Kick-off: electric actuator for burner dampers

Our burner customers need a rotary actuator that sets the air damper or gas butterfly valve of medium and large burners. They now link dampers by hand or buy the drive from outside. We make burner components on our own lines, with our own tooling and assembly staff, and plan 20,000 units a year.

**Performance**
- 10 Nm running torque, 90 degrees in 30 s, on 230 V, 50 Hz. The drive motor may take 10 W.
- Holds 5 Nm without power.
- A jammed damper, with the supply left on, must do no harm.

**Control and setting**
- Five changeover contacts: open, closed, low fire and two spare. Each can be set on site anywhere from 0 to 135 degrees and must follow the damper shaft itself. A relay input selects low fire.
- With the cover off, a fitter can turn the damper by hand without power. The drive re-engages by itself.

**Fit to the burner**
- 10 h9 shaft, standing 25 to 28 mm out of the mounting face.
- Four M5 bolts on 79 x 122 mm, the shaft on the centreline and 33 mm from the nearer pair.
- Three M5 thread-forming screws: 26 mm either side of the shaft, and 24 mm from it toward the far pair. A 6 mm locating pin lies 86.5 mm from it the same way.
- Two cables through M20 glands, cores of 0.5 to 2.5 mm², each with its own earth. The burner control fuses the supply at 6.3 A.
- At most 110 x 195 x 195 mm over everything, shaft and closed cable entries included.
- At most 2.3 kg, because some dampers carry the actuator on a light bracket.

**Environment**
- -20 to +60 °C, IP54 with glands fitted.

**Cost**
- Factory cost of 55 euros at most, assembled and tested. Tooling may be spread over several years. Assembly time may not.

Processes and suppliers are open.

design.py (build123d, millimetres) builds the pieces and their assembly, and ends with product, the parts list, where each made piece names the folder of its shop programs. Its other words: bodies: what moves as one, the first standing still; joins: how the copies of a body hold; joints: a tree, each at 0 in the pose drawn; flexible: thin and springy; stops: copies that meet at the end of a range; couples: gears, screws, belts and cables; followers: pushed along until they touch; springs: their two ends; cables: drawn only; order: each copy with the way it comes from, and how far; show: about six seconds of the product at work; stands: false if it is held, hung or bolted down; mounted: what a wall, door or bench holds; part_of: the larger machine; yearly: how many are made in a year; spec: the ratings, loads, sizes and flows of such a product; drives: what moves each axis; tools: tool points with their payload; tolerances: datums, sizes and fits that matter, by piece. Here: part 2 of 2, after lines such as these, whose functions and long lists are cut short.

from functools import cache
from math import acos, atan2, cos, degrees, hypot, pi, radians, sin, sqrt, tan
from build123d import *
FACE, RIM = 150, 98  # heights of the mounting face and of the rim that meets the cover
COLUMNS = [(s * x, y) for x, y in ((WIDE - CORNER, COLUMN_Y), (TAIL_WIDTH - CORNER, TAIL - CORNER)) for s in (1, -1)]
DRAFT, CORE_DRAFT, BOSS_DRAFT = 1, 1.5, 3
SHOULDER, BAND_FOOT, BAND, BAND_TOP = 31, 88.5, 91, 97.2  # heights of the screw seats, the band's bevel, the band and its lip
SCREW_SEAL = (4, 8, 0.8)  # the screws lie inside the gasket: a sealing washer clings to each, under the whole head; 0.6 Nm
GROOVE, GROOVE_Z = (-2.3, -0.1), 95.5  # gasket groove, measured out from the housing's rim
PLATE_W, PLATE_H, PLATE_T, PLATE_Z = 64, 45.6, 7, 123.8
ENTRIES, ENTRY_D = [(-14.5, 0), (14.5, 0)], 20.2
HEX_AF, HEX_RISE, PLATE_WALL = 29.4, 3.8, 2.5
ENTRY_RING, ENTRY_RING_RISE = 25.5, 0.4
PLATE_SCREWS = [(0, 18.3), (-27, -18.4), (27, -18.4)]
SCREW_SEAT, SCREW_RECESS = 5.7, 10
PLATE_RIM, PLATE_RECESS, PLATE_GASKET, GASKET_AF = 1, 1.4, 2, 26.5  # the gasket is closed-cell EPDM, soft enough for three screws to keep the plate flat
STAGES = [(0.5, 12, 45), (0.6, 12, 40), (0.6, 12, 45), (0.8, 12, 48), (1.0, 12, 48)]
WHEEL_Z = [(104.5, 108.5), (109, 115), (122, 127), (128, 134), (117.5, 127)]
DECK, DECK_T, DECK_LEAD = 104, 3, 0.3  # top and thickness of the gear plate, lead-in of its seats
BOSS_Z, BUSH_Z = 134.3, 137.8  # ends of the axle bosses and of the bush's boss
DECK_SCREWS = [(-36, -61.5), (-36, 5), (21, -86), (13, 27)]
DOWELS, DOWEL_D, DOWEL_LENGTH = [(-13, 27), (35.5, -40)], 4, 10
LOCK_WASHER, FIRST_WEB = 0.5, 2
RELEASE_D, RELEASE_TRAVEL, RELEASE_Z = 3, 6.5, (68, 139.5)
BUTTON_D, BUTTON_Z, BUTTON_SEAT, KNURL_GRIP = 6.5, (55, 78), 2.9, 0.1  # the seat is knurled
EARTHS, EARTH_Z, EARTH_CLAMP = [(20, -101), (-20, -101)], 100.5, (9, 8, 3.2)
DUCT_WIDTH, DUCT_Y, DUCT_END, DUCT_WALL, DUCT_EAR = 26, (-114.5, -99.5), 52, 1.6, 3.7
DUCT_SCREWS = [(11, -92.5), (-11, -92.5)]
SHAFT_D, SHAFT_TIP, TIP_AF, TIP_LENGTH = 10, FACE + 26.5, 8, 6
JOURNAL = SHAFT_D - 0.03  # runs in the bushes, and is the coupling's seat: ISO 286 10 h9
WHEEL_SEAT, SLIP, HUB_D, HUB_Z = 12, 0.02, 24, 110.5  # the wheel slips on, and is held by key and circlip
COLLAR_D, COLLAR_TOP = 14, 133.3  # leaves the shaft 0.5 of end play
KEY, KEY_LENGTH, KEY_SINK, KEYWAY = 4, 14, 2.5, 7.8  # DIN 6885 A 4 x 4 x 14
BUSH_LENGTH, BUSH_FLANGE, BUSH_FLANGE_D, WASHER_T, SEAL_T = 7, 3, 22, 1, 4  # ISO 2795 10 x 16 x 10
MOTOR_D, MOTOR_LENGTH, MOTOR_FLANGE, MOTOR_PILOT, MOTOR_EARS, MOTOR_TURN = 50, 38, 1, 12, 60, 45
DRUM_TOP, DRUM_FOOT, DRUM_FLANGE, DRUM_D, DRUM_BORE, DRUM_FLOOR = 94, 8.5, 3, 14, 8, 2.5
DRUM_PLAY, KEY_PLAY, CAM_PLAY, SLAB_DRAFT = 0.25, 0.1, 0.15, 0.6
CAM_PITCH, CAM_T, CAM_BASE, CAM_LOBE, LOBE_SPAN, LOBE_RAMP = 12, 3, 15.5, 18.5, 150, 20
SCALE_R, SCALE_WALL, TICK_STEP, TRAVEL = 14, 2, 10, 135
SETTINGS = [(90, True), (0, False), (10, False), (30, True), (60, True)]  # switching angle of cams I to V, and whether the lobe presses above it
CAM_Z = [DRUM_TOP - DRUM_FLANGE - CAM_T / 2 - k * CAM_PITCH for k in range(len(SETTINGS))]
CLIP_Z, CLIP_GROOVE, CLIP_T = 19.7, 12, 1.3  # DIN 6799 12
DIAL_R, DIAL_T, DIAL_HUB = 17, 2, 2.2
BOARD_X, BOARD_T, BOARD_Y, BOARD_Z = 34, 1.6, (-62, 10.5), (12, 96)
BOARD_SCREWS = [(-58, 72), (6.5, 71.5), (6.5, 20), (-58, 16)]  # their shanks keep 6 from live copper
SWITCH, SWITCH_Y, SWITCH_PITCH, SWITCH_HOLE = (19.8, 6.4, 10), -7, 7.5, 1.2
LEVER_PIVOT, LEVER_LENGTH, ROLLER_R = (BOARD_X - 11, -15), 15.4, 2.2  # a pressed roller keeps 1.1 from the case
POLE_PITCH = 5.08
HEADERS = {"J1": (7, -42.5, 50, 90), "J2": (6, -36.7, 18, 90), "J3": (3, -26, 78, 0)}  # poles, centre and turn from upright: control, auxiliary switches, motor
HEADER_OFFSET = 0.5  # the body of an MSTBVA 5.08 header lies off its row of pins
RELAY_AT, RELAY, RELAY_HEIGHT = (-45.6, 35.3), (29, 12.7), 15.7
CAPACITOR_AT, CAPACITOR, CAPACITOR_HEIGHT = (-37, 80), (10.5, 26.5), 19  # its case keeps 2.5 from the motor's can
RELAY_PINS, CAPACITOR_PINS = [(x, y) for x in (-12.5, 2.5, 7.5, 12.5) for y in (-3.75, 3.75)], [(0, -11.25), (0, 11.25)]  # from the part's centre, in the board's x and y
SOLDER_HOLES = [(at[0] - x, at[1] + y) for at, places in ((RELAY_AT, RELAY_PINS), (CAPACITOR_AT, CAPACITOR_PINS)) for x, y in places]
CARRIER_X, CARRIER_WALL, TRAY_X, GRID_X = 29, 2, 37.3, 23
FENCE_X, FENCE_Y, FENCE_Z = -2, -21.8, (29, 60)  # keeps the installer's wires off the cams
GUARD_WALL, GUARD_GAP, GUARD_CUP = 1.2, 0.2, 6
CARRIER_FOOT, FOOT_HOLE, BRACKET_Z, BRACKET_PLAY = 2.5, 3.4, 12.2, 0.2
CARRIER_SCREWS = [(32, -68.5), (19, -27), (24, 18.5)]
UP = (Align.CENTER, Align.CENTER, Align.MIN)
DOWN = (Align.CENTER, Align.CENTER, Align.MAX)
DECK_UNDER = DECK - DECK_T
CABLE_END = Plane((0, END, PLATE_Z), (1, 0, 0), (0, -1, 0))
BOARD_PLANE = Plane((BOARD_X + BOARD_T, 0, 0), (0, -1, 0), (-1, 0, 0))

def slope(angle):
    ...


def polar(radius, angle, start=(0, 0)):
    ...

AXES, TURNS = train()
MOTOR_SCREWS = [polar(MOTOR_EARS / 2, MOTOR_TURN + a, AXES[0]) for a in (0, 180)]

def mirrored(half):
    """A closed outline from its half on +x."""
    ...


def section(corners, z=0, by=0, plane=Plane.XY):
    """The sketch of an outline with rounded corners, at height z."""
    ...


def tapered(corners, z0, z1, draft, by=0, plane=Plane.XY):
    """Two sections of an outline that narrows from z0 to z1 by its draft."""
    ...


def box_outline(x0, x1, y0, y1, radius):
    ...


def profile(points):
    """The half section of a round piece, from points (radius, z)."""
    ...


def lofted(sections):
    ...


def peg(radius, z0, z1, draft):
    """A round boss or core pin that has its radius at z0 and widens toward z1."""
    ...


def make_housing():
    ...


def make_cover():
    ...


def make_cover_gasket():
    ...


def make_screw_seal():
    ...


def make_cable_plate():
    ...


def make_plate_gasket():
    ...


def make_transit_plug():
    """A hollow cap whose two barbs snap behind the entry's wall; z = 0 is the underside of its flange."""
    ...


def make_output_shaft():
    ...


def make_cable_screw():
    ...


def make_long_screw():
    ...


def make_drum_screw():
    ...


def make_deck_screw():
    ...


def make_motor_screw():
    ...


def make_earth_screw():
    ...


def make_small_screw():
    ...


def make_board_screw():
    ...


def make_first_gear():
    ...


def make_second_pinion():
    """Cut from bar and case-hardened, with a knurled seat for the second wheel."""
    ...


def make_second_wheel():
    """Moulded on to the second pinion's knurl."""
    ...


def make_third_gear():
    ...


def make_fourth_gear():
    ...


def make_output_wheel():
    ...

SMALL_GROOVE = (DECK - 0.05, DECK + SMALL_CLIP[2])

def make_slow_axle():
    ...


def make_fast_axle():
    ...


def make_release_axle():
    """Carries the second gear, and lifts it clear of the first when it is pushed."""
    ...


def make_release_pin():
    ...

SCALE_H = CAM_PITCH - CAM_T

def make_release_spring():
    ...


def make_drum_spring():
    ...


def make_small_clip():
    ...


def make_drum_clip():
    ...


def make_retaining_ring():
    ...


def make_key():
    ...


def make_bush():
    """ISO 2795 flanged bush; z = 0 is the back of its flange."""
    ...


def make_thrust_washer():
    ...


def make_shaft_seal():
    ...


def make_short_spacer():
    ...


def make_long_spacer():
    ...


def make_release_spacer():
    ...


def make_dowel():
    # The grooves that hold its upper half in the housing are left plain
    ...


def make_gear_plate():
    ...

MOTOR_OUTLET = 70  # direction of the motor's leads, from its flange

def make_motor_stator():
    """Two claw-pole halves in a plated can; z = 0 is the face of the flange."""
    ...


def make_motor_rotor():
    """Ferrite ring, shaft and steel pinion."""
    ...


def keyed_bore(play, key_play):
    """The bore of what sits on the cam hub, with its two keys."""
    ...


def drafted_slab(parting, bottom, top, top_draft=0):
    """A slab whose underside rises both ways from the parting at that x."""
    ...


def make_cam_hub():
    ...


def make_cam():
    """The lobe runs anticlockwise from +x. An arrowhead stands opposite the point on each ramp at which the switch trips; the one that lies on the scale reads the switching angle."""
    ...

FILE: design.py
def make_scale_ring():
    """Its two keys fill the hub's slots at their waist, so that setting one cam doesn't drag the next.
    The scale starts at the longest tick, opposite the rollers, and runs clockwise in steps of 5 degrees."""
    rim, sleeve, web = SCALE_R - SCALE_WALL, DRUM_D / 2 + SCALE_WALL, (SCALE_H - SCALE_WALL) / 2
    with BuildPart() as scale:
        revolve(profile([(0, 0), (sleeve - 0.1, 0), (sleeve, web), (rim, web), (rim + 0.1, 0), (SCALE_R, 0), (SCALE_R - 0.15, SCALE_H), (rim + 0.1, SCALE_H), (rim, SCALE_H - web),
                         (sleeve, SCALE_H - web), (sleeve - 0.1, SCALE_H), (0, SCALE_H)]), Axis.Z)
        for end in (0, SCALE_H):
            loft([Pos(0, 0, SCALE_H / 2) * keyed_bore(DRUM_PLAY, KEY_PLAY), Pos(0, 0, end) * keyed_bore(DRUM_PLAY + 0.1, KEY_PLAY + 0.2)], ruled=True, mode=Mode.SUBTRACT)
        for angle in range(0, TRAVEL + 1, TICK_STEP // 2):
            length = SCALE_H - 2 if angle == 0 else 4.5 if angle % (3 * TICK_STEP) == 0 else 3.2 if angle % TICK_STEP == 0 else 2.2
            with Locations(Rot(0, 0, ROLLER_ANGLE + 180 - angle) * Pos(SCALE_R, 0, SCALE_H)):
                Box(0.9, 0.4, length, align=DOWN, mode=Mode.SUBTRACT)
    return scale.part


def make_dial():
    """z = 0 is the face that is read, against the carrier's pointer."""
    with BuildPart() as dial:
        Cylinder(DIAL_R, DIAL_T, align=UP)
        with Locations((0, 0, DIAL_T)):
            Cylinder(DRUM_D / 2 + 2, DIAL_HUB, align=UP)
        extrude(Pos(0, 0, DIAL_T) * keyed_bore(DRUM_PLAY, KEY_PLAY), DIAL_HUB, mode=Mode.SUBTRACT)
        add(peg(DRUM_BORE / 2 - 0.15, DIAL_T, DIAL_T + DIAL_HUB, 0))
        Cylinder(2.15, 20, mode=Mode.SUBTRACT)
        with Locations((0, 12), (0, -12)):
            Cylinder(1.5, 20, mode=Mode.SUBTRACT)
        with PolarLocations(DIAL_R - 2, 15, 0, -15 * TICK_STEP):
            Box(3, 0.6, 0.8, mode=Mode.SUBTRACT)
    return dial.part


SWITCH_PINS = [SWITCH_Y + k * SWITCH_PITCH for k in (-1, 0, 1)]  # common, normally open, normally closed


def make_switch_body():
    """A subminiature changeover switch with its pins, about the axis of the cam drum."""
    length, width, height = SWITCH
    with BuildPart() as body:
        with Locations((BOARD_X, SWITCH_Y)):
            Box(height, length, width, align=(Align.MAX, Align.CENTER, Align.CENTER))
        with Locations(*[(LEVER_PIVOT[0] + 0.2, LEVER_PIVOT[1], side * (width - 1.2) / 2) for side in (1, -1)]):
            Box(2.8, 3, 1.2)
        with Locations(LEVER_PIVOT):
            Cylinder(0.53, width, mode=Mode.SUBTRACT)
        with Locations(*[(BOARD_X, y) for y in SWITCH_PINS]):
            Box(BOARD_T + 1.5, 0.9, 0.5, align=(Align.MIN, Align.CENTER, Align.CENTER))
    return body.part


def make_switch_lever():
    """Hinged at the origin, its roller along +x."""
    with BuildPart() as lever:
        with BuildSketch():
            Circle(0.9)
            Rectangle(LEVER_LENGTH, 0.5, align=(Align.MIN, Align.CENTER))
            with Locations((LEVER_LENGTH, 0)):
                Circle(ROLLER_R)
        extrude(amount=CAM_T / 2 - 0.2, both=True)
        Cylinder(0.5, SWITCH[1])
        with Locations((0, 0, 0)):
            Cylinder(0.9, SWITCH[1] - 2.6)
    return lever.part


def lever_angle(radius):
    """Where the lever points when its roller lies on a cam at that radius."""
    reach = hypot(*LEVER_PIVOT)
    return degrees(atan2(-LEVER_PIVOT[1], -LEVER_PIVOT[0]) - acos((reach ** 2 + LEVER_LENGTH ** 2 - (radius + ROLLER_R) ** 2) / (2 * reach * LEVER_LENGTH)))


def ramp_lead(radius):
    """How many degrees ahead of the lobe the ramp lifts the roller as a cam of that radius would."""
    foot = polar(CAM_BASE, -LOBE_RAMP)
    normal = atan2(CAM_LOBE - foot[0], -foot[1])
    return degrees(normal - acos((CAM_LOBE * cos(normal) + ROLLER_R) / (radius + ROLLER_R)))


CAM_TRIP = (CAM_BASE + CAM_LOBE) / 2  # a switch changes over halfway up the ramp, 1.5 from either end of its travel
LEVER_FREE, LEVER_TRIP, LEVER_PRESSED = lever_angle(CAM_BASE), lever_angle(CAM_TRIP), lever_angle(CAM_LOBE)
ROLLER_ANGLE = degrees(atan2(*polar(LEVER_LENGTH, LEVER_TRIP, LEVER_PIVOT)[::-1]))
CAM_TURNS = [ROLLER_ANGLE - angle + (-LOBE_SPAN - ramp_lead(CAM_TRIP) if above else ramp_lead(CAM_TRIP)) for angle, above in SETTINGS]
LEVER_TURNS = [LEVER_FREE if above else LEVER_PRESSED if angle else LEVER_TRIP for angle, above in SETTINGS]
HEADER, PLUG, CRIMP_PLUG = (8.6, 12), (15, 19), (10.5, 16.5)  # width and height of a 5.08 mm header, and of the plugs above it


def poles(count, centre=0):
    return [centre + (k - (count - 1) / 2) * POLE_PITCH for k in range(count)]


def pins(name):
    """The y and z of a header's pins."""
    count, y, z, turn = HEADERS[name]
    return [polar(along, 90 - turn, (y, z)) for along in poles(count)]


def header(count):
    """An upright keyed header; z = 0 is the board, the poles lie along y."""
    with BuildPart() as part:
        with Locations((-HEADER_OFFSET, 0)):
            Box(HEADER[0], count * POLE_PITCH + 2, HEADER[1], align=UP)
        extrude(plug_nose(count, 0.1), HEADER[1], mode=Mode.SUBTRACT)
        with Locations(*[(0, y, 0) for y in poles(count)]):
            Box(0.95, 0.95, BOARD_T + 1.5, align=DOWN)
    return part.part


def plug_nose(count, play=0):
    length = count * POLE_PITCH / 2 - 0.1
    return section([(-3, -length, 0), (1.6, -length, 0), (3, 1.4 - length, 0), (3, length - 1.4, 0), (1.6, length, 0), (-3, length, 0)], 4, play)


def plug_body(count, size, wires_x):
    """A plug as it sits in its header, with its wire entries in the front."""
    with BuildPart() as part:
        extrude(plug_nose(count), HEADER[1] - 4)
        with Locations((0, 0, HEADER[1])):
            Box(size[0], count * POLE_PITCH, size[1], align=UP)
        with Locations(*[(wires_x, y, HEADER[1] + size[1]) for y in poles(count)]):
            Box(3.6, 3.2, 9, align=DOWN, mode=Mode.SUBTRACT)
    return part.part


def terminal_plug(count):
    """Its screws lie beside the wire entries, so that it is wired in place, from the open side."""
    with BuildPart() as part:
        add(plug_body(count, PLUG, PLUG[0] / 5))
        with Locations(*[(-PLUG[0] / 4, y, HEADER[1] + PLUG[1]) for y in poles(count)]):
            Cylinder(1.9, 3, align=DOWN, mode=Mode.SUBTRACT)
    return part.part


def make_control_header():
    return header(HEADERS["J1"][0])


def make_control_plug():
    return terminal_plug(HEADERS["J1"][0])


def make_auxiliary_header():
    return header(HEADERS["J2"][0])


def make_auxiliary_plug():
    return terminal_plug(HEADERS["J2"][0])


def make_motor_header():
    return header(HEADERS["J3"][0])


def make_motor_plug():
    return plug_body(HEADERS["J3"][0], CRIMP_PLUG, 0)


def board_block(size, height, places):
    """A boxed part with its leads; z = 0 is the board."""
    with BuildPart() as part:
        Box(*size, height, align=UP)
        with Locations(*[(x, y, 0) for x, y in places]):
            Box(0.9, 0.5, BOARD_T + 1.5, align=DOWN)
    return part.part


def make_relay():
    return board_block(RELAY, RELAY_HEIGHT, RELAY_PINS)


def make_capacitor():
    return board_block(CAPACITOR, CAPACITOR_HEIGHT, CAPACITOR_PINS)


def make_board():
    """Its x is the product's -y and its y the product's z; the parts stand toward the cam drum."""
    with BuildPart() as board:
        with BuildSketch():
            add(section(box_outline(-BOARD_Y[1], -BOARD_Y[0], *BOARD_Z, 1)))
            for places, d in ((BOARD_SCREWS, 3.2), ([(y, z) for y in SWITCH_PINS for z in CAM_Z] + SOLDER_HOLES, SWITCH_HOLE), ([p for name in HEADERS for p in pins(name)], 1.4)):
                with Locations(*[(-y, z) for y, z in places]):
                    Circle(d / 2, mode=Mode.SUBTRACT)
        extrude(amount=BOARD_T)
    return board.part


TRAY = (BOARD_Y[0] - 0.3 - CARRIER_WALL, BOARD_Y[1] + 0.3 + CARRIER_WALL, BOARD_Z[0] - 0.3 - CARRIER_FOOT, DECK_UNDER)
GRID_Y = (SWITCH_Y - SWITCH[0] / 2 - 0.3, SWITCH_Y + SWITCH[0] / 2 + 0.3)


def tab(corners, top, top_draft=0):
    """A flat tab under the height top, which thins away from the carrier's floor."""
    with BuildPart() as part:
        extrude(section(corners, top), -CARRIER_FOOT)
        add(drafted_slab(CARRIER_X, top - CARRIER_FOOT, top, top_draft), mode=Mode.INTERSECT)
    return part.part


def foot_seat(x):
    return DECK_UNDER - CARRIER_FOOT + abs(x - CARRIER_X) * slope(SLAB_DRAFT)


def make_switch_carrier():
    """A tray for the board, with a ribbed block round the switches, a fence beside the terminals, feet on the gear plate and a bracket for the drum's end."""
    y0, y1, z0, z1 = TRAY
    floor, under, dial = CARRIER_X + CARRIER_WALL, DECK_UNDER - CARRIER_FOOT, DRUM_FOOT - DIAL_T
    (x_a, y_a), (x_b, y_b), (x_c, y_c) = CARRIER_SCREWS
    feet = [[(CARRIER_X, y_a - 4, 0), (x_a + 3.5, y_a - 3.8, 2), (x_a + 3.5, y0 + 1, 0), (CARRIER_X, y0 + 1, 0)],
            [(CARRIER_X, y_b - 9, 0), (CARRIER_X, y_c + 4.2, 0), (x_c - 4, y_c + 4, 3.5), (x_c - 4, y_c - 4, 2), (GRID_X, y1 - 4, 0), (GRID_X, y_b + 9, 0), (x_b - 4, y_b + 3, 3), (x_b - 4, y_b - 4, 3)]]
    with BuildPart() as carrier:
        loft(tapered(box_outline(y0, y1, z0, z1, 0), CARRIER_X, TRAY_X, 1, plane=Plane.YZ), ruled=True)
        loft(tapered(box_outline(y0 + CARRIER_WALL, y1 - CARRIER_WALL, z0 + CARRIER_FOOT, under, 1), floor, TRAY_X, -1, plane=Plane.YZ), ruled=True, mode=Mode.SUBTRACT)
        add([tab(foot, DECK_UNDER) for foot in feet])
        # Ribs round the switches
        loft(tapered(box_outline(GRID_Y[0] - CARRIER_WALL, GRID_Y[1] + CARRIER_WALL, CAM_Z[-1] - CAM_PITCH / 2 - 1, CAM_Z[0] + CAM_PITCH / 2 + 1, 1), CARRIER_X, GRID_X, 1.5, plane=Plane.YZ), ruled=True)
        add([lofted(tapered(box_outline(*GRID_Y, z - CAM_PITCH / 2 + 1, z + CAM_PITCH / 2 - 1, 0.6), CARRIER_X, GRID_X, -1.5, plane=Plane.YZ)) for z in CAM_Z], mode=Mode.SUBTRACT)
        loft(tapered(box_outline(FENCE_Y - CARRIER_WALL / 2, FENCE_Y + CARRIER_WALL / 2, *FENCE_Z, 0), CARRIER_X, FENCE_X, SLAB_DRAFT, plane=Plane.YZ), ruled=True)
        # Bracket, its gusset and the dial's pointer
        add(tab([(CARRIER_X, -y1, 0), (CARRIER_X, y1, 0), (-10, 9.5, 9), (-10, -9.5, 9)], BRACKET_Z + CARRIER_FOOT, SLAB_DRAFT))
        root = BRACKET_Z + 1
        for outline in ([(CARRIER_X, root), (CARRIER_X, root + 13), (13, root)], [(CARRIER_X, root), (DIAL_R + 0.6, root), (DIAL_R + 0.6, dial), (CARRIER_X, dial - 0.3)]):
            loft([Face(Wire.make_polygon([(x, side * (0.9 - (CARRIER_X - x) * slope(1.5)), z) for x, z in outline])) for side in (1, -1)], ruled=True)
        # Screw bosses under the board
        with Locations(*[Plane.YZ * Pos(y, z) for y, z in BOARD_SCREWS]):
            add([peg(2.9, BOARD_X, floor, 2), peg(2.9, CARRIER_X - 4, CARRIER_X, 2)])
            add(peg(1.2, CARRIER_X - 4, BOARD_X, 0), mode=Mode.SUBTRACT)
        # Windows for the board's parts
        windows = [(*GRID_Y, z - SWITCH[1] / 2 - 0.3, z + SWITCH[1] / 2 + 0.3) for z in CAM_Z]
        parts = [(polar(HEADER_OFFSET, -turn, (y, z)), (HEADER[0], n * POLE_PITCH + 2)[::-1 if turn else 1]) for n, y, z, turn in HEADERS.values()]
        parts += [(RELAY_AT, RELAY), (CAPACITOR_AT, CAPACITOR)]
        windows += [(y - w / 2 - 0.5, y + w / 2 + 0.5, z - h / 2 - 0.5, z + h / 2 + 0.5) for (y, z), (w, h) in parts]
        with BuildSketch(Plane.YZ.offset(CARRIER_X)):
            for a, b, c, d in windows:
                with Locations(((a + b) / 2, (c + d) / 2)):
                    Rectangle(b - a, d - c)
        extrude(amount=CARRIER_WALL, mode=Mode.SUBTRACT)
        with Locations(*[(x, y, under - 1) for x, y in CARRIER_SCREWS]):
            Cylinder(FOOT_HOLE / 2, CARRIER_FOOT + 1, align=UP, mode=Mode.SUBTRACT)
        with Locations((0, 0, BRACKET_Z - 1)):
            Cylinder(DRUM_D / 2 + BRACKET_PLAY, CARRIER_FOOT + 2, align=UP, mode=Mode.SUBTRACT)
    return carrier.part


def make_board_guard():
    """Shuts the tray over the board's live solder side; z = 0 is the board, on which the board screws clamp its four cups."""
    y0, y1, z0, _ = TRAY
    under = TRAY_X + GUARD_GAP - BOARD_X - BOARD_T
    top = under + GUARD_WALL
    with BuildPart() as guard:
        loft(tapered(box_outline(y0, y1, z0, RIM - GUARD_GAP, 1), under, top, DRAFT), ruled=True)
        with Locations(*BOARD_SCREWS):
            add(peg(GUARD_CUP / 2 + 1, 0, under, 2))
            add([peg(GUARD_CUP / 2, GUARD_WALL, top, 2), peg(1.6, 0, GUARD_WALL, 0)], mode=Mode.SUBTRACT)
    return guard.part


def make_wire_duct():
    """Hangs under the cable pocket by two ears on the gear plate."""
    x, y = DUCT_SCREWS[0]
    tube = box_outline(-DUCT_WIDTH / 2, DUCT_WIDTH / 2, *DUCT_Y, 4)
    ears = mirrored([(DUCT_WIDTH / 2 - 1, DUCT_Y[1] - 6, 0), (x + DUCT_EAR, y - 4, 2), (x + DUCT_EAR, y + DUCT_EAR, 3.4), (x - DUCT_EAR, y + DUCT_EAR, 3.4), (x - DUCT_EAR - 1, y - 2, 1)])
    with BuildPart() as duct:
        loft(tapered(tube, DECK_UNDER, DUCT_END, SLAB_DRAFT), ruled=True)
        extrude(section(ears, DECK_UNDER), -CARRIER_FOOT)
        loft(tapered(tube, DECK_UNDER, DUCT_END, SLAB_DRAFT, -DUCT_WALL), ruled=True, mode=Mode.SUBTRACT)
        fillet(duct.faces().sort_by(Axis.Z)[-1].inner_wires()[0].edges(), 0.8)
        with Locations(*[(*p, DECK_UNDER) for p in DUCT_SCREWS]):
            Cylinder(FOOT_HOLE / 2, CARRIER_FOOT, align=DOWN, mode=Mode.SUBTRACT)
    return duct.part


def make_toothed_washer():
    with BuildPart() as washer:
        with BuildSketch():
            Circle(4)
            Circle(2.15, mode=Mode.SUBTRACT)
            with PolarLocations(4, 8):
                Rectangle(1.6, 1, mode=Mode.SUBTRACT)
        extrude(amount=0.5)
    return washer.part


def make_earth_clamp():
    # Base and saddle, which hang under z = 0 and take one core on either side of the screw, are drawn as one
    width, length, height = EARTH_CLAMP
    with BuildPart() as clamp:
        Box(width, length, height, align=DOWN)
        Cylinder(2.15, height, align=DOWN, mode=Mode.SUBTRACT)
        with Locations(*[(side * (width / 2 - 1.3), 0, -height / 2) for side in (1, -1)]):
            Cylinder(0.9, length, rotation=(90, 0, 0), mode=Mode.SUBTRACT)
    return clamp.part


def on_axis(k):
    return Location((*AXES[k], 0), (0, 0, TURNS[k]))


def on_board(name):
    _, y, z, turn = HEADERS[name]
    return BOARD_PLANE.location * Location((-y, z, BOARD_T), (0, 0, turn))


def upside_down(place, z):
    return Location((*place, z), (180, 0, 0))


if __name__ == "__main__":
    plug, cable_screw, long_screw, deck_screw, small_screw, board_screw = make_transit_plug(), make_cable_screw(), make_long_screw(), make_deck_screw(), make_small_screw(), make_board_screw()
    bush, washer, dowel, slow_axle = make_bush(), make_thrust_washer(), make_dowel(), make_slow_axle()
    cam, scale_ring, switch_body, switch_lever = make_cam(), make_scale_ring(), make_switch_body(), make_switch_lever()
    screw_seal, motor_screw = make_screw_seal(), make_motor_screw()
    toothed_washer, earth_clamp, earth_screw = make_toothed_washer(), make_earth_clamp(), make_earth_screw()
    assembly = Compound(children=[
        Location() * make_housing(),  # Housing-1
        Location() * make_cover(),  # Cover-1
        Pos(0, 0, GROOVE_Z) * make_cover_gasket(),  # Cover gasket-1
        CABLE_END.location * make_cable_plate(),  # Cable plate-1
        CABLE_END.location * Pos(0, 0, PLATE_RECESS - PLATE_GASKET) * make_plate_gasket(),  # Plate gasket-1
        *[CABLE_END.location * Pos(x, y, PLATE_T + HEX_RISE + ENTRY_RING_RISE) * plug for x, y in ENTRIES],  # Transit plug
        *[CABLE_END.location * Pos(x, y, SCREW_SEAT) * cable_screw for x, y in PLATE_SCREWS],  # Cable plate screw
        *[upside_down(p, SHOULDER - SCREW_SEAL[2]) * long_screw for p in COLUMNS],  # Long screw
        *[upside_down(p, SHOULDER) * screw_seal for p in COLUMNS],  # Screw seal
        Location() * make_output_shaft(),  # Output shaft-1
        Location() * make_output_wheel(),  # Output wheel-1
        Pos(WHEEL_SEAT / 2 - KEY_SINK, 0, (HUB_Z + WHEEL_Z[4][1]) / 2) * make_key(),  # Key-1
        Pos(0, 0, HUB_Z - 1) * make_retaining_ring(),  # Retaining ring-1
        Pos(0, 0, BUSH_Z) * bush,  # Bush-1
        upside_down((0, 0), DECK) * bush,  # Bush-2
        Pos(0, 0, COLLAR_TOP) * washer,  # Thrust washer-1
        Pos(0, 0, DECK + BUSH_FLANGE) * washer,  # Thrust washer-2
        Pos(0, 0, BUSH_Z + BUSH_LENGTH) * make_shaft_seal(),  # Shaft seal-1
        on_axis(4) * make_fourth_gear(),  # Fourth gear-1
        on_axis(3) * make_third_gear(),  # Third gear-1
        on_axis(2) * make_second_pinion(),  # Second pinion-1
        on_axis(2) * make_second_wheel(),  # Second wheel-1
        on_axis(1) * make_first_gear(),  # First gear-1
        *[Pos(AXES[k]) * slow_axle for k in (4, 3)],  # Slow axle
        Pos(AXES[1]) * make_fast_axle(),  # Fast axle-1
        Pos(*AXES[4], DECK) * make_short_spacer(),  # Short spacer-1
        Pos(*AXES[3], DECK) * make_long_spacer(),  # Long spacer-1
        Pos(AXES[2]) * make_release_axle(),  # Release axle-1
        Pos(*AXES[2], DECK) * make_small_clip(),  # Small clip-1
        Pos(*AXES[2], SMALL_GROOVE[1]) * make_release_spacer(),  # Release spacer-1
        Pos(*AXES[2], BUTTON_Z[1]) * make_release_spring(),  # Release spring-1
        Pos(AXES[2]) * make_release_pin(),  # Release pin-1
        *[Pos(*p, DECK_UNDER) * dowel for p in DOWELS],  # Dowel
        Pos(0, 0, DECK_UNDER) * make_gear_plate(),  # Gear plate-1
        *[upside_down(p, DECK_UNDER) * deck_screw for p in DECK_SCREWS],  # Gear plate screw
        Location((*AXES[0], DECK_UNDER), (0, 0, MOTOR_TURN)) * make_motor_stator(),  # Motor stator-1
        on_axis(0) * make_motor_rotor(),  # Motor rotor-1
        *[upside_down(p, DECK_UNDER - MOTOR_FLANGE) * motor_screw for p in MOTOR_SCREWS],  # Motor screw
        Location() * make_cam_hub(),  # Cam hub-1
        *[Location((0, 0, z + CAM_T / 2), (0, 0, turn + LOBE_SPAN)) * Rot(180, 0, 0) * cam for z, turn in zip(CAM_Z, CAM_TURNS)],  # Cam
        *[Pos(0, 0, z + CAM_T / 2 - CAM_PITCH) * scale_ring for z in CAM_Z],  # Scale ring
        Pos(0, 0, CLIP_Z + CLIP_T) * make_drum_spring(),  # Drum spring-1
        Pos(0, 0, CLIP_Z) * make_drum_clip(),  # Drum clip-1
        Pos(0, 0, DRUM_FOOT - DIAL_T) * make_dial(),  # Dial-1
        upside_down((0, 0), DRUM_FOOT - DIAL_T) * make_drum_screw(),  # Drum screw-1
        Location() * make_switch_carrier(),  # Switch carrier-1
        Location() * make_wire_duct(),  # Wire duct-1
        *[upside_down(p, foot_seat(p[0]) - 0.03 if p in CARRIER_SCREWS else DECK_UNDER - CARRIER_FOOT) * small_screw for p in CARRIER_SCREWS + DUCT_SCREWS],  # Small screw
        BOARD_PLANE.location * make_board(),  # Board-1
        Plane.YZ.location * Pos(0, 0, BOARD_X + BOARD_T) * make_board_guard(),  # Board guard-1
        *[Plane.YZ.location * Pos(y, z, BOARD_X + BOARD_T + GUARD_WALL) * board_screw for y, z in BOARD_SCREWS],  # Board screw
        *[Pos(0, 0, z) * switch_body for z in CAM_Z],  # Switch body
        *[Location((*LEVER_PIVOT, z), (0, 0, turn)) * switch_lever for z, turn in zip(CAM_Z, LEVER_TURNS)],  # Switch lever
        on_board("J1") * make_control_header(),  # Control header-1
        on_board("J1") * make_control_plug(),  # Control plug-1
        on_board("J2") * make_auxiliary_header(),  # Auxiliary header-1
        on_board("J2") * make_auxiliary_plug(),  # Auxiliary plug-1
        on_board("J3") * make_motor_header(),  # Motor header-1
        on_board("J3") * make_motor_plug(),  # Motor plug-1
        BOARD_PLANE.location * Pos(-RELAY_AT[0], RELAY_AT[1], BOARD_T) * make_relay(),  # Relay-1
        BOARD_PLANE.location * Pos(-CAPACITOR_AT[0], CAPACITOR_AT[1], BOARD_T) * make_capacitor(),  # Capacitor-1
        *[Pos(*p, EARTH_Z - LOCK_WASHER) * toothed_washer for p in EARTHS],  # Toothed washer
        *[Pos(*p, EARTH_Z - LOCK_WASHER) * earth_clamp for p in EARTHS],  # Earth clamp
        *[upside_down(p, EARTH_Z - LOCK_WASHER - EARTH_CLAMP[2]) * earth_screw for p in EARTHS],  # Earth screw
    ])


def copies(name, count, first=1):
    return [f"{name}-{k}" for k in range(first, first + count)]


def made(name, material, finish, **more):
    return {name: {"folder": name.lower().replace(" ", "_"), "material": material, "finish": finish, **more}}


def threads(d, pitch, holes, depth, male=False):
    """Threads from each mouth (x, y, z), as deep as the vector depth."""
    return [{"male": male, "d": d, "pitch": pitch, "from": list(p), "to": [a + b for a, b in zip(p, depth)]} for p in holes]


def captive(d, pitch, length, washer, grams):
    return {"bought": f"SEMS pan head screw M{d} x {length} with captive {washer} washer", "material": "steel", "finish": "zinc steel", "grams": grams,
            "threads": threads(d, pitch, [(0, 0, 0)], (0, 0, LOCK_WASHER - length), True)}


def hinge(name, on, place, z, **more):
    return {"name": name, "type": "hinge", "on": on, "moves": name, "at": [*place, z], "axis": [0, 0, 1], **more}


def put(names, way, travel):
    return {"put": [names] if isinstance(names, str) else names, "from": way, "travel": travel}


BELOW, ABOVE, FRONT, RIGHT, LEFT = [0, 0, -1], [0, 0, 1], [0, -1, 0], [1, 0, 0], [-1, 0, 0]
CAMS = range(1, len(SETTINGS) + 1)
GEARS = [("rotor", ["Motor rotor-1"]), ("first gear", ["First gear-1"]), ("second gear", ["Second wheel-1", "Second pinion-1"]), ("third gear", ["Third gear-1"]),
         ("fourth gear", ["Fourth gear-1"]), ("output", ["Output wheel-1"])]
MOTOR = "reversible synchronous motor 230 V 50 Hz 10 W, 375 rpm, 35 mNm, detent 6 mNm, stall-proof, with pinion"
MICROSWITCH = "subminiature changeover microswitch 250 V 10 A with roller lever"
PLUG_X = BOARD_X - HEADER[1] - CRIMP_PLUG[1]
LEADS = MOTOR_TURN + MOTOR_OUTLET

product = {
    "name": "Burner damper rotary actuator, 10 Nm, 90 degrees in 30 s",
    "yearly": 20000,
    "pieces": {
        **made("Housing", "aluminium A380", "cast aluminium"),
        **made("Cover", "PC-ABS V0", "#3c3e42 plastic"),
        **made("Cover gasket", "rubber EPDM", "black rubber"),
        **made("Cable plate", "PA6-GF30 V0", "#2a2b2d plastic"),
        **made("Plate gasket", "foam", "black rubber"),
        **made("Transit plug", "LDPE", "#f5dc14 plastic"),
        **made("Output shaft", "steel C45", "blackened steel"),
        **made("Output wheel", "sintered steel", "steel"),
        **made("Fourth gear", "sintered steel", "steel"),
        **made("Third gear", "sintered steel", "steel"),
        **made("Second pinion", "case-hardening steel 16MnCr5", "steel"),
        **made("Second wheel", "PA6", "white plastic"),
        **made("First gear", "acetal (POM)", "white plastic"),
        **made("Slow axle", "case-hardening steel 16MnCr5", "steel"),
        **made("Fast axle", "case-hardening steel 16MnCr5", "steel"),
        **made("Release axle", "case-hardening steel 16MnCr5", "steel"),
        **made("Release pin", "acetal (POM)", "white plastic"),
        **made("Release spring", "spring steel", "steel"),
        **made("Gear plate", "steel DC01", "zinc steel"),
        **made("Cam hub", "PA6-GF30", "white plastic"),
        **made("Cam", "acetal (POM)", "#d8281e plastic"),
        **made("Scale ring", "ABS", "white plastic"),
        **made("Drum spring", "spring steel", "steel"),
        **made("Dial", "ABS", "white plastic"),
        **made("Switch carrier", "PBT-GF30 V0", "#8e979b plastic"),
        **made("Board", "FR4", "green plastic"),
        **made("Board guard", "PC-ABS V0", "black plastic"),
        **made("Wire duct", "PC-ABS V0", "black plastic"),
        "Motor stator": {"bought": MOTOR, "material": "steel", "finish": "zinc steel", "grams": 350},
        "Motor rotor": {"bought": MOTOR, "material": "steel", "finish": "steel", "grams": 50},
        "Switch body": {"bought": MICROSWITCH, "material": "PBT-GF30 V0", "finish": "black plastic", "grams": 1.8},
        "Switch lever": {"bought": MICROSWITCH, "material": "stainless steel 304", "finish": "stainless steel", "grams": 0.3},
        "Relay": {"bought": "board relay 29 x 12.7 x 15.7, coil 230 V AC, changeover contact 250 V 16 A", "material": "PBT-GF30 V0", "finish": "black plastic", "grams": 14},
        "Capacitor": {"bought": "film motor capacitor 10.5 x 26.5 x 19, lead pitch 22.5 mm, value and voltage as the motor's maker states", "material": "PBT-GF30 V0", "finish": "black plastic", "grams": 7},
        **{f"{name} header": {"bought": f"keyed board header 5.08 mm, {HEADERS[ref][0]} poles, 250 V 12 A", "material": "PA6 V0", "finish": "#e8e2d0 plastic", "grams": 0.45 * HEADERS[ref][0]}
           for name, ref in (("Control", "J1"), ("Auxiliary", "J2"), ("Motor", "J3"))},

        **{f"{name} plug": {"bought": f"keyed {kind} plug 5.08 mm, {HEADERS[ref][0]} poles, 250 V 12 A, 2.5 mm2", "material": "PA6 V0", "finish": "#e8e2d0 plastic", "grams": grams * HEADERS[ref][0]}
           for name, ref, kind, grams in (("Control", "J1", "front-screw terminal", 3), ("Auxiliary", "J2", "front-screw terminal", 3), ("Motor", "J3", "crimp", 1.2))},
        "Bush": {"bought": "oil-filled sintered bronze flanged bush 10 x 16 x 10, flange 22 x 3", "material": "sintered bronze", "finish": "bronze", "grams": 12},
        "Shaft seal": {"bought": "radial shaft seal 10 x 16 x 4 NBR", "material": "rubber NBR", "finish": "black rubber", "grams": 1},
        "Thrust washer": {"bought": "hardened thrust washer 10 x 14 x 1", "material": "spring steel", "finish": "steel", "grams": 0.6},
        "Retaining ring": {"bought": "DIN471 circlip 12 x 1", "material": "spring steel", "finish": "blackened steel", "grams": 0.5, "flexible": True},
        "Key": {"bought": "DIN6885 parallel key A 4 x 4 x 14", "material": "steel C45", "finish": "steel", "grams": 1.6},
        "Short spacer": {"bought": "spacer sleeve 5.1 x 7 x 12, polyamide", "material": "PA6", "finish": "white plastic", "grams": 0.3},
        "Long spacer": {"bought": "spacer sleeve 5.1 x 7 x 18, polyamide", "material": "PA6", "finish": "white plastic", "grams": 0.4},
        "Release spacer": {"bought": "spacer sleeve 3.1 x 5 x 4, polyamide", "material": "PA6", "finish": "white plastic", "grams": 0.1},
        "Dowel": {"bought": "ISO8745 half-length grooved pin 4 x 10", "material": "steel", "finish": "steel", "grams": 1},
        "Small clip": {"bought": "DIN6799 2.3"},
        "Drum clip": {"bought": "DIN6799 12"},
        "Cable plate screw": {"bought": "ISO14583 six-lobe pan head screw M4 x 12", "material": "steel", "finish": "zinc steel", "grams": 2, "threads": threads(4, 0.7, [(0, 0, 0)], (0, 0, -12), True)},
        "Long screw": {"bought": "ISO14583 six-lobe pan head screw M4 x 80", "material": "steel", "finish": "zinc steel", "grams": 8, "threads": threads(4, 0.7, [(0, 0, -42)], (0, 0, -38), True)},
        "Drum screw": {"bought": "ISO14583 six-lobe pan head screw M4 x 80 with locking patch", "material": "steel", "finish": "zinc steel", "grams": 8,
                       "threads": threads(4, 0.7, [(0, 0, -42)], (0, 0, -38), True)},
        "Screw seal": {"bought": "self-retaining sealing washer M4, 4 x 8 x 0.8, polyamide", "material": "PA6", "finish": "white plastic", "grams": 0.04},
        "Gear plate screw": captive(4, 0.7, 12, "toothed", 2.1),
        "Motor screw": captive(3, 0.5, 5, "toothed", 0.7),
        "Earth screw": {"bought": "ISO7045 M4x12"},
        "Small screw": captive(3, 0.5, 6, "conical spring", 0.8),
        "Board screw": {"bought": "TAPPING 2.9x9.5"},
        "Toothed washer": {"bought": "DIN6797 toothed washer A 4.3", "material": "spring steel", "finish": "zinc steel", "grams": 0.1},
        "Earth clamp": {"bought": "earth terminal saddle clamp M4, 0.5 to 2.5 mm2", "material": "brass C260", "finish": "tin", "grams": 1.2},
    },
    # The scale rings also slide along the hub's key, so that the spring presses every cam
    "bodies": {
        "frame": ["Housing-1"],
        "output": ["Output shaft-1", "Output wheel-1", "Key-1", "Retaining ring-1", "Cam hub-1", *copies("Scale ring", 5), "Drum spring-1", "Drum clip-1", "Dial-1", "Drum screw-1"],
        **dict(GEARS[:-1]),
        "release": ["Release axle-1", "Small clip-1", "Release spacer-1", "Release pin-1"],
        **{f"cam {k}": [f"Cam-{k}"] for k in CAMS},
        **{f"lever {k}": [f"Switch lever-{k}"] for k in CAMS},
    },
    "joins": [
        *[[copy, "Housing-1", "press"] for copy in ("Bush-1", "Shaft seal-1", "Fast axle-1", *copies("Slow axle", 2), *copies("Dowel", 2))],
        ["Bush-2", "Gear plate-1", "press"], ["Cover gasket-1", "Cover-1", "press"], ["Release pin-1", "Release axle-1", "press"], ["Second wheel-1", "Second pinion-1", "overmould"],
        *[[copy, "Cable plate-1", "snap"] for copy in copies("Transit plug", 2)],
        *[[copy, "Board-1", "solder"] for copy in (*copies("Switch body", 5), "Control header-1", "Auxiliary header-1", "Motor header-1", "Relay-1", "Capacitor-1")],
        # The plugs latch in their headers and are gripped by their contacts
        *[[f"{name} plug-1", f"{name} header-1", "press"] for name in ("Control", "Auxiliary", "Motor")],
    ],
    "joints": [
        hinge("output", "frame", (0, 0), BUSH_Z, range=[0, TRAVEL]),
        # The round release axle is also free to turn
        {"name": "release", "type": "slide", "on": "frame", "moves": "release", "at": [*AXES[2], DECK], "axis": [0, 0, 1], "range": [0, RELEASE_TRAVEL]},
        *[hinge(name, "release" if name == "second gear" else "frame", AXES[k], WHEEL_Z[k - 1][0] + 2 if k else DECK_UNDER) for k, (name, _) in enumerate(GEARS[:-1])],
        *[hinge(f"cam {k}", "output", (0, 0), CAM_Z[k - 1], holds_by=[f"Scale ring-{k}", f"Cam-{k}"]) for k in CAMS],
        *[hinge(f"lever {k}", "frame", LEVER_PIVOT, CAM_Z[k - 1], range=[LEVER_PRESSED - turn - 0.5, LEVER_FREE - turn + 0.5]) for k, turn in zip(CAMS, LEVER_TURNS)],
    ],
    "stops": [{"joint": "release", "at": 0, "between": ["Small clip-1", "Gear plate-1"]}, {"joint": "release", "at": RELEASE_TRAVEL, "between": ["Release axle-1", "Housing-1"]}],
    # While the release pin is pushed, the second gear is out of mesh with the first, and the shaft turns by hand
    "couples": [{"follows": GEARS[k][0], "drive": GEARS[k + 1][0], "ratio": -STAGES[k][2] / STAGES[k][1], "between": [GEARS[k][1][-1], GEARS[k + 1][1][0]]} for k in reversed(range(len(STAGES)))],
    "followers": [{"joint": f"lever {k}", "between": [f"Switch lever-{k}", f"Cam-{k}"], "toward": 1} for k in CAMS],
    "springs": [{"copy": "Release spring-1", "from": ["release", [*AXES[2], BUTTON_Z[1]]], "to": ["frame", [*AXES[2], DECK_UNDER]]}],
    "drives": [{"joint": "output", "by": ["Motor stator-1", "Motor rotor-1"], "rated": 10, "peak": 15, "speed": 3, "brake": False}],
    # The shaft carries no weight: its load is the damper's 10 Nm, under "spec"
    "tools": [{"on": "Output shaft-1", "at": [0, 0, SHAFT_TIP], "payload_kg": 0}],
    # One rail: 230 V AC from the burner control, fused there with 6.3 A, on the control plug; motor 45 mA, relay 3 mA, outputs 2 A. Tracks, switches and plugs bear the fuse's current.
    # Motor: open and close through end switches I and II, and neutral, by the three leads to the motor plug (1 blue, neutral; 2 brown, close; 3 black, open); the capacitor is on the board.
    # Relay and switches I to III: board tracks to the control plug. Switches IV and V: board tracks to the auxiliary plug.
    # Control plug: 1 neutral; 2 open, 3 close and 4 low fire, the commands; 5 open, 6 closed and 7 low fire, the reports.
    # Each command enters the common of its switch, I, II or III; the normally closed side feeds the motor, and the normally open side reports the position reached.
    # The low-fire command also pulls the relay, whose contact joins switch III to the motor's close lead.
    # Switch III stays pressed below low fire, so its report also comes there: it proves low fire only when the drive comes from the open position.
    # The circuit is the usual one for burner controls, which feed one command at a time from contacts that serve nothing else, and call for low fire from the open position only.
    # Earth: each cable's earth core has a clamp of its own on the casting, beside its entry; toothed washers bond gear plate and motor.
    # The burner control's safety chain cuts the supply; no brake, encoder or fan.
    # It is sold unwired: the installer's cables and glands take the place of the transit plugs, and give strain relief and IP54; the cores run through the wire duct and under the motor to the plugs
    "cables": [
        *[{"d": 1.4, "finish": colour + " plastic", "through": [["frame", [*polar(MOTOR_D / 2 + 2, LEADS, AXES[0]), DECK_UNDER - MOTOR_LENGTH / 2 + 1.6 * k], [*polar(1, LEADS), 0]],
                                                                ["frame", [-6, HEADERS["J3"][1] + 0.5, HEADERS["J3"][2] + 1 + 3.5 * k], RIGHT],
                                                                ["frame", [PLUG_X, HEADERS["J3"][1], z], RIGHT]]}
          for k, z, colour in zip((-1, 0, 1), poles(3, HEADERS["J3"][2]), ("blue", "brown", "black"))],
    ],
    "order": [
        {"put": ["Housing-1"]},
        put(["Bush-1", "Fast axle-1", *copies("Slow axle", 2), *copies("Dowel", 2)], BELOW, 60),
        # Each gear's bore and teeth are greased as it goes in
        put("Fourth gear-1", BELOW, 45),
        {"group": "shaft", "steps": [{"put": ["Output shaft-1"]}, put("Key-1", RIGHT, 10), put("Output wheel-1", BELOW, 55), put("Retaining ring-1", BELOW, 40), put("Thrust washer-1", ABOVE, 50)]},
        put("@shaft", BELOW, 85),
        put("Third gear-1", BELOW, 45),
        # The second wheel is moulded on to its pinion beforehand
        {"group": "second", "steps": [{"put": ["Second pinion-1"]}, put("Second wheel-1", BELOW, 10)]},
        {"group": "release", "steps": [{"put": ["Release axle-1"]}, put("@second", BELOW, 65), put("Release spacer-1", BELOW, 45), put("Small clip-1", LEFT, 10)]},
        put("@release", BELOW, 45),
        put(["First gear-1", "Short spacer-1", "Long spacer-1", "Thrust washer-2"], BELOW, 40),
        {"group": "plate", "steps": [{"put": ["Gear plate-1"]}, put("Bush-2", ABOVE, 15)]},
        put("@plate", BELOW, 40),
        put(copies("Gear plate screw", 4), BELOW, 20),
        put("Shaft seal-1", ABOVE, 35),
        put("Release spring-1", BELOW, 40),
        put("Release pin-1", BELOW, 20),
        put(["Motor stator-1", "Motor rotor-1"], BELOW, 40),
        put(copies("Motor screw", 2), BELOW, 50),
        {"group": "drum", "steps": [{"put": ["Cam hub-1"]}, *[put(f"{name}-{k}", BELOW, 90) for k in CAMS for name in ("Cam", "Scale ring")], put("Drum spring-1", BELOW, 30), put("Drum clip-1", LEFT, 25)]},
        put("@drum", BELOW, 25),
        put("Switch carrier-1", BELOW, 100),
        put("Wire duct-1", BELOW, 60),
        put(copies("Small screw", 5), BELOW, 100),
        put("Dial-1", BELOW, 10),
        put("Drum screw-1", BELOW, 85),
        {"group": "board", "steps": [{"put": ["Board-1"]}, *[put([f"Switch body-{k}", f"Switch lever-{k}"], LEFT, 10) for k in CAMS],
                                     put(["Control header-1", "Auxiliary header-1", "Motor header-1", "Relay-1", "Capacitor-1"], LEFT, 10)]},
        put("@board", RIGHT, 30),
        put("Board guard-1", RIGHT, 15),
        put(copies("Board screw", 4), RIGHT, 15),
        {"put": ["Control plug-1"], "path": [[-20, 0, 0], [0, 0, -60]]},
        put(["Auxiliary plug-1", "Motor plug-1"], LEFT, 80),
        put(copies("Toothed washer", 2), BELOW, 15),
        put(copies("Earth clamp", 2), BELOW, 15),
        put(copies("Earth screw", 2), BELOW, 20),
        {"group": "entry", "steps": [{"put": ["Cable plate-1"]}, put("Plate gasket-1", [0, 1, 0], 10)]},
        put("@entry", FRONT, 15),
        put(copies("Cable plate screw", 3), FRONT, 20),
        put(copies("Transit plug", 2), FRONT, 20),
        {"group": "cover", "steps": [{"put": ["Cover-1"]}, put("Cover gasket-1", ABOVE, 10)]},
        put("@cover", BELOW, 100),
        *[step for k in range(1, len(COLUMNS) + 1)
          for step in ({"group": f"screw {k}", "steps": [{"put": [f"Long screw-{k}"]}, put(f"Screw seal-{k}", ABOVE, 85)]}, put(f"@screw {k}", BELOW, 85))],
    ],
    "show": [{"move": {"output": to}, "seconds": round(abs(to - start) / 45, 1), "steady": True} for start, to in ((0, 90), (90, 10), (10, 60), (60, 0))],
    "tolerances": {"Output shaft": {"features": [{"at": [0, JOURNAL / 2, z], "size": "js6"} for z in (DECK, FACE)]}},
    "stands": False,
    "mounted": ["Housing-1"],
    "part_of": "gas or oil burner",
    "spec": {"grams": 2000, "size": [96, 175, 176.5], "volts": 230, "watts": 10, "ip": 54, "loads": [{"joint": "output", "newton_metres": 10}]},
}
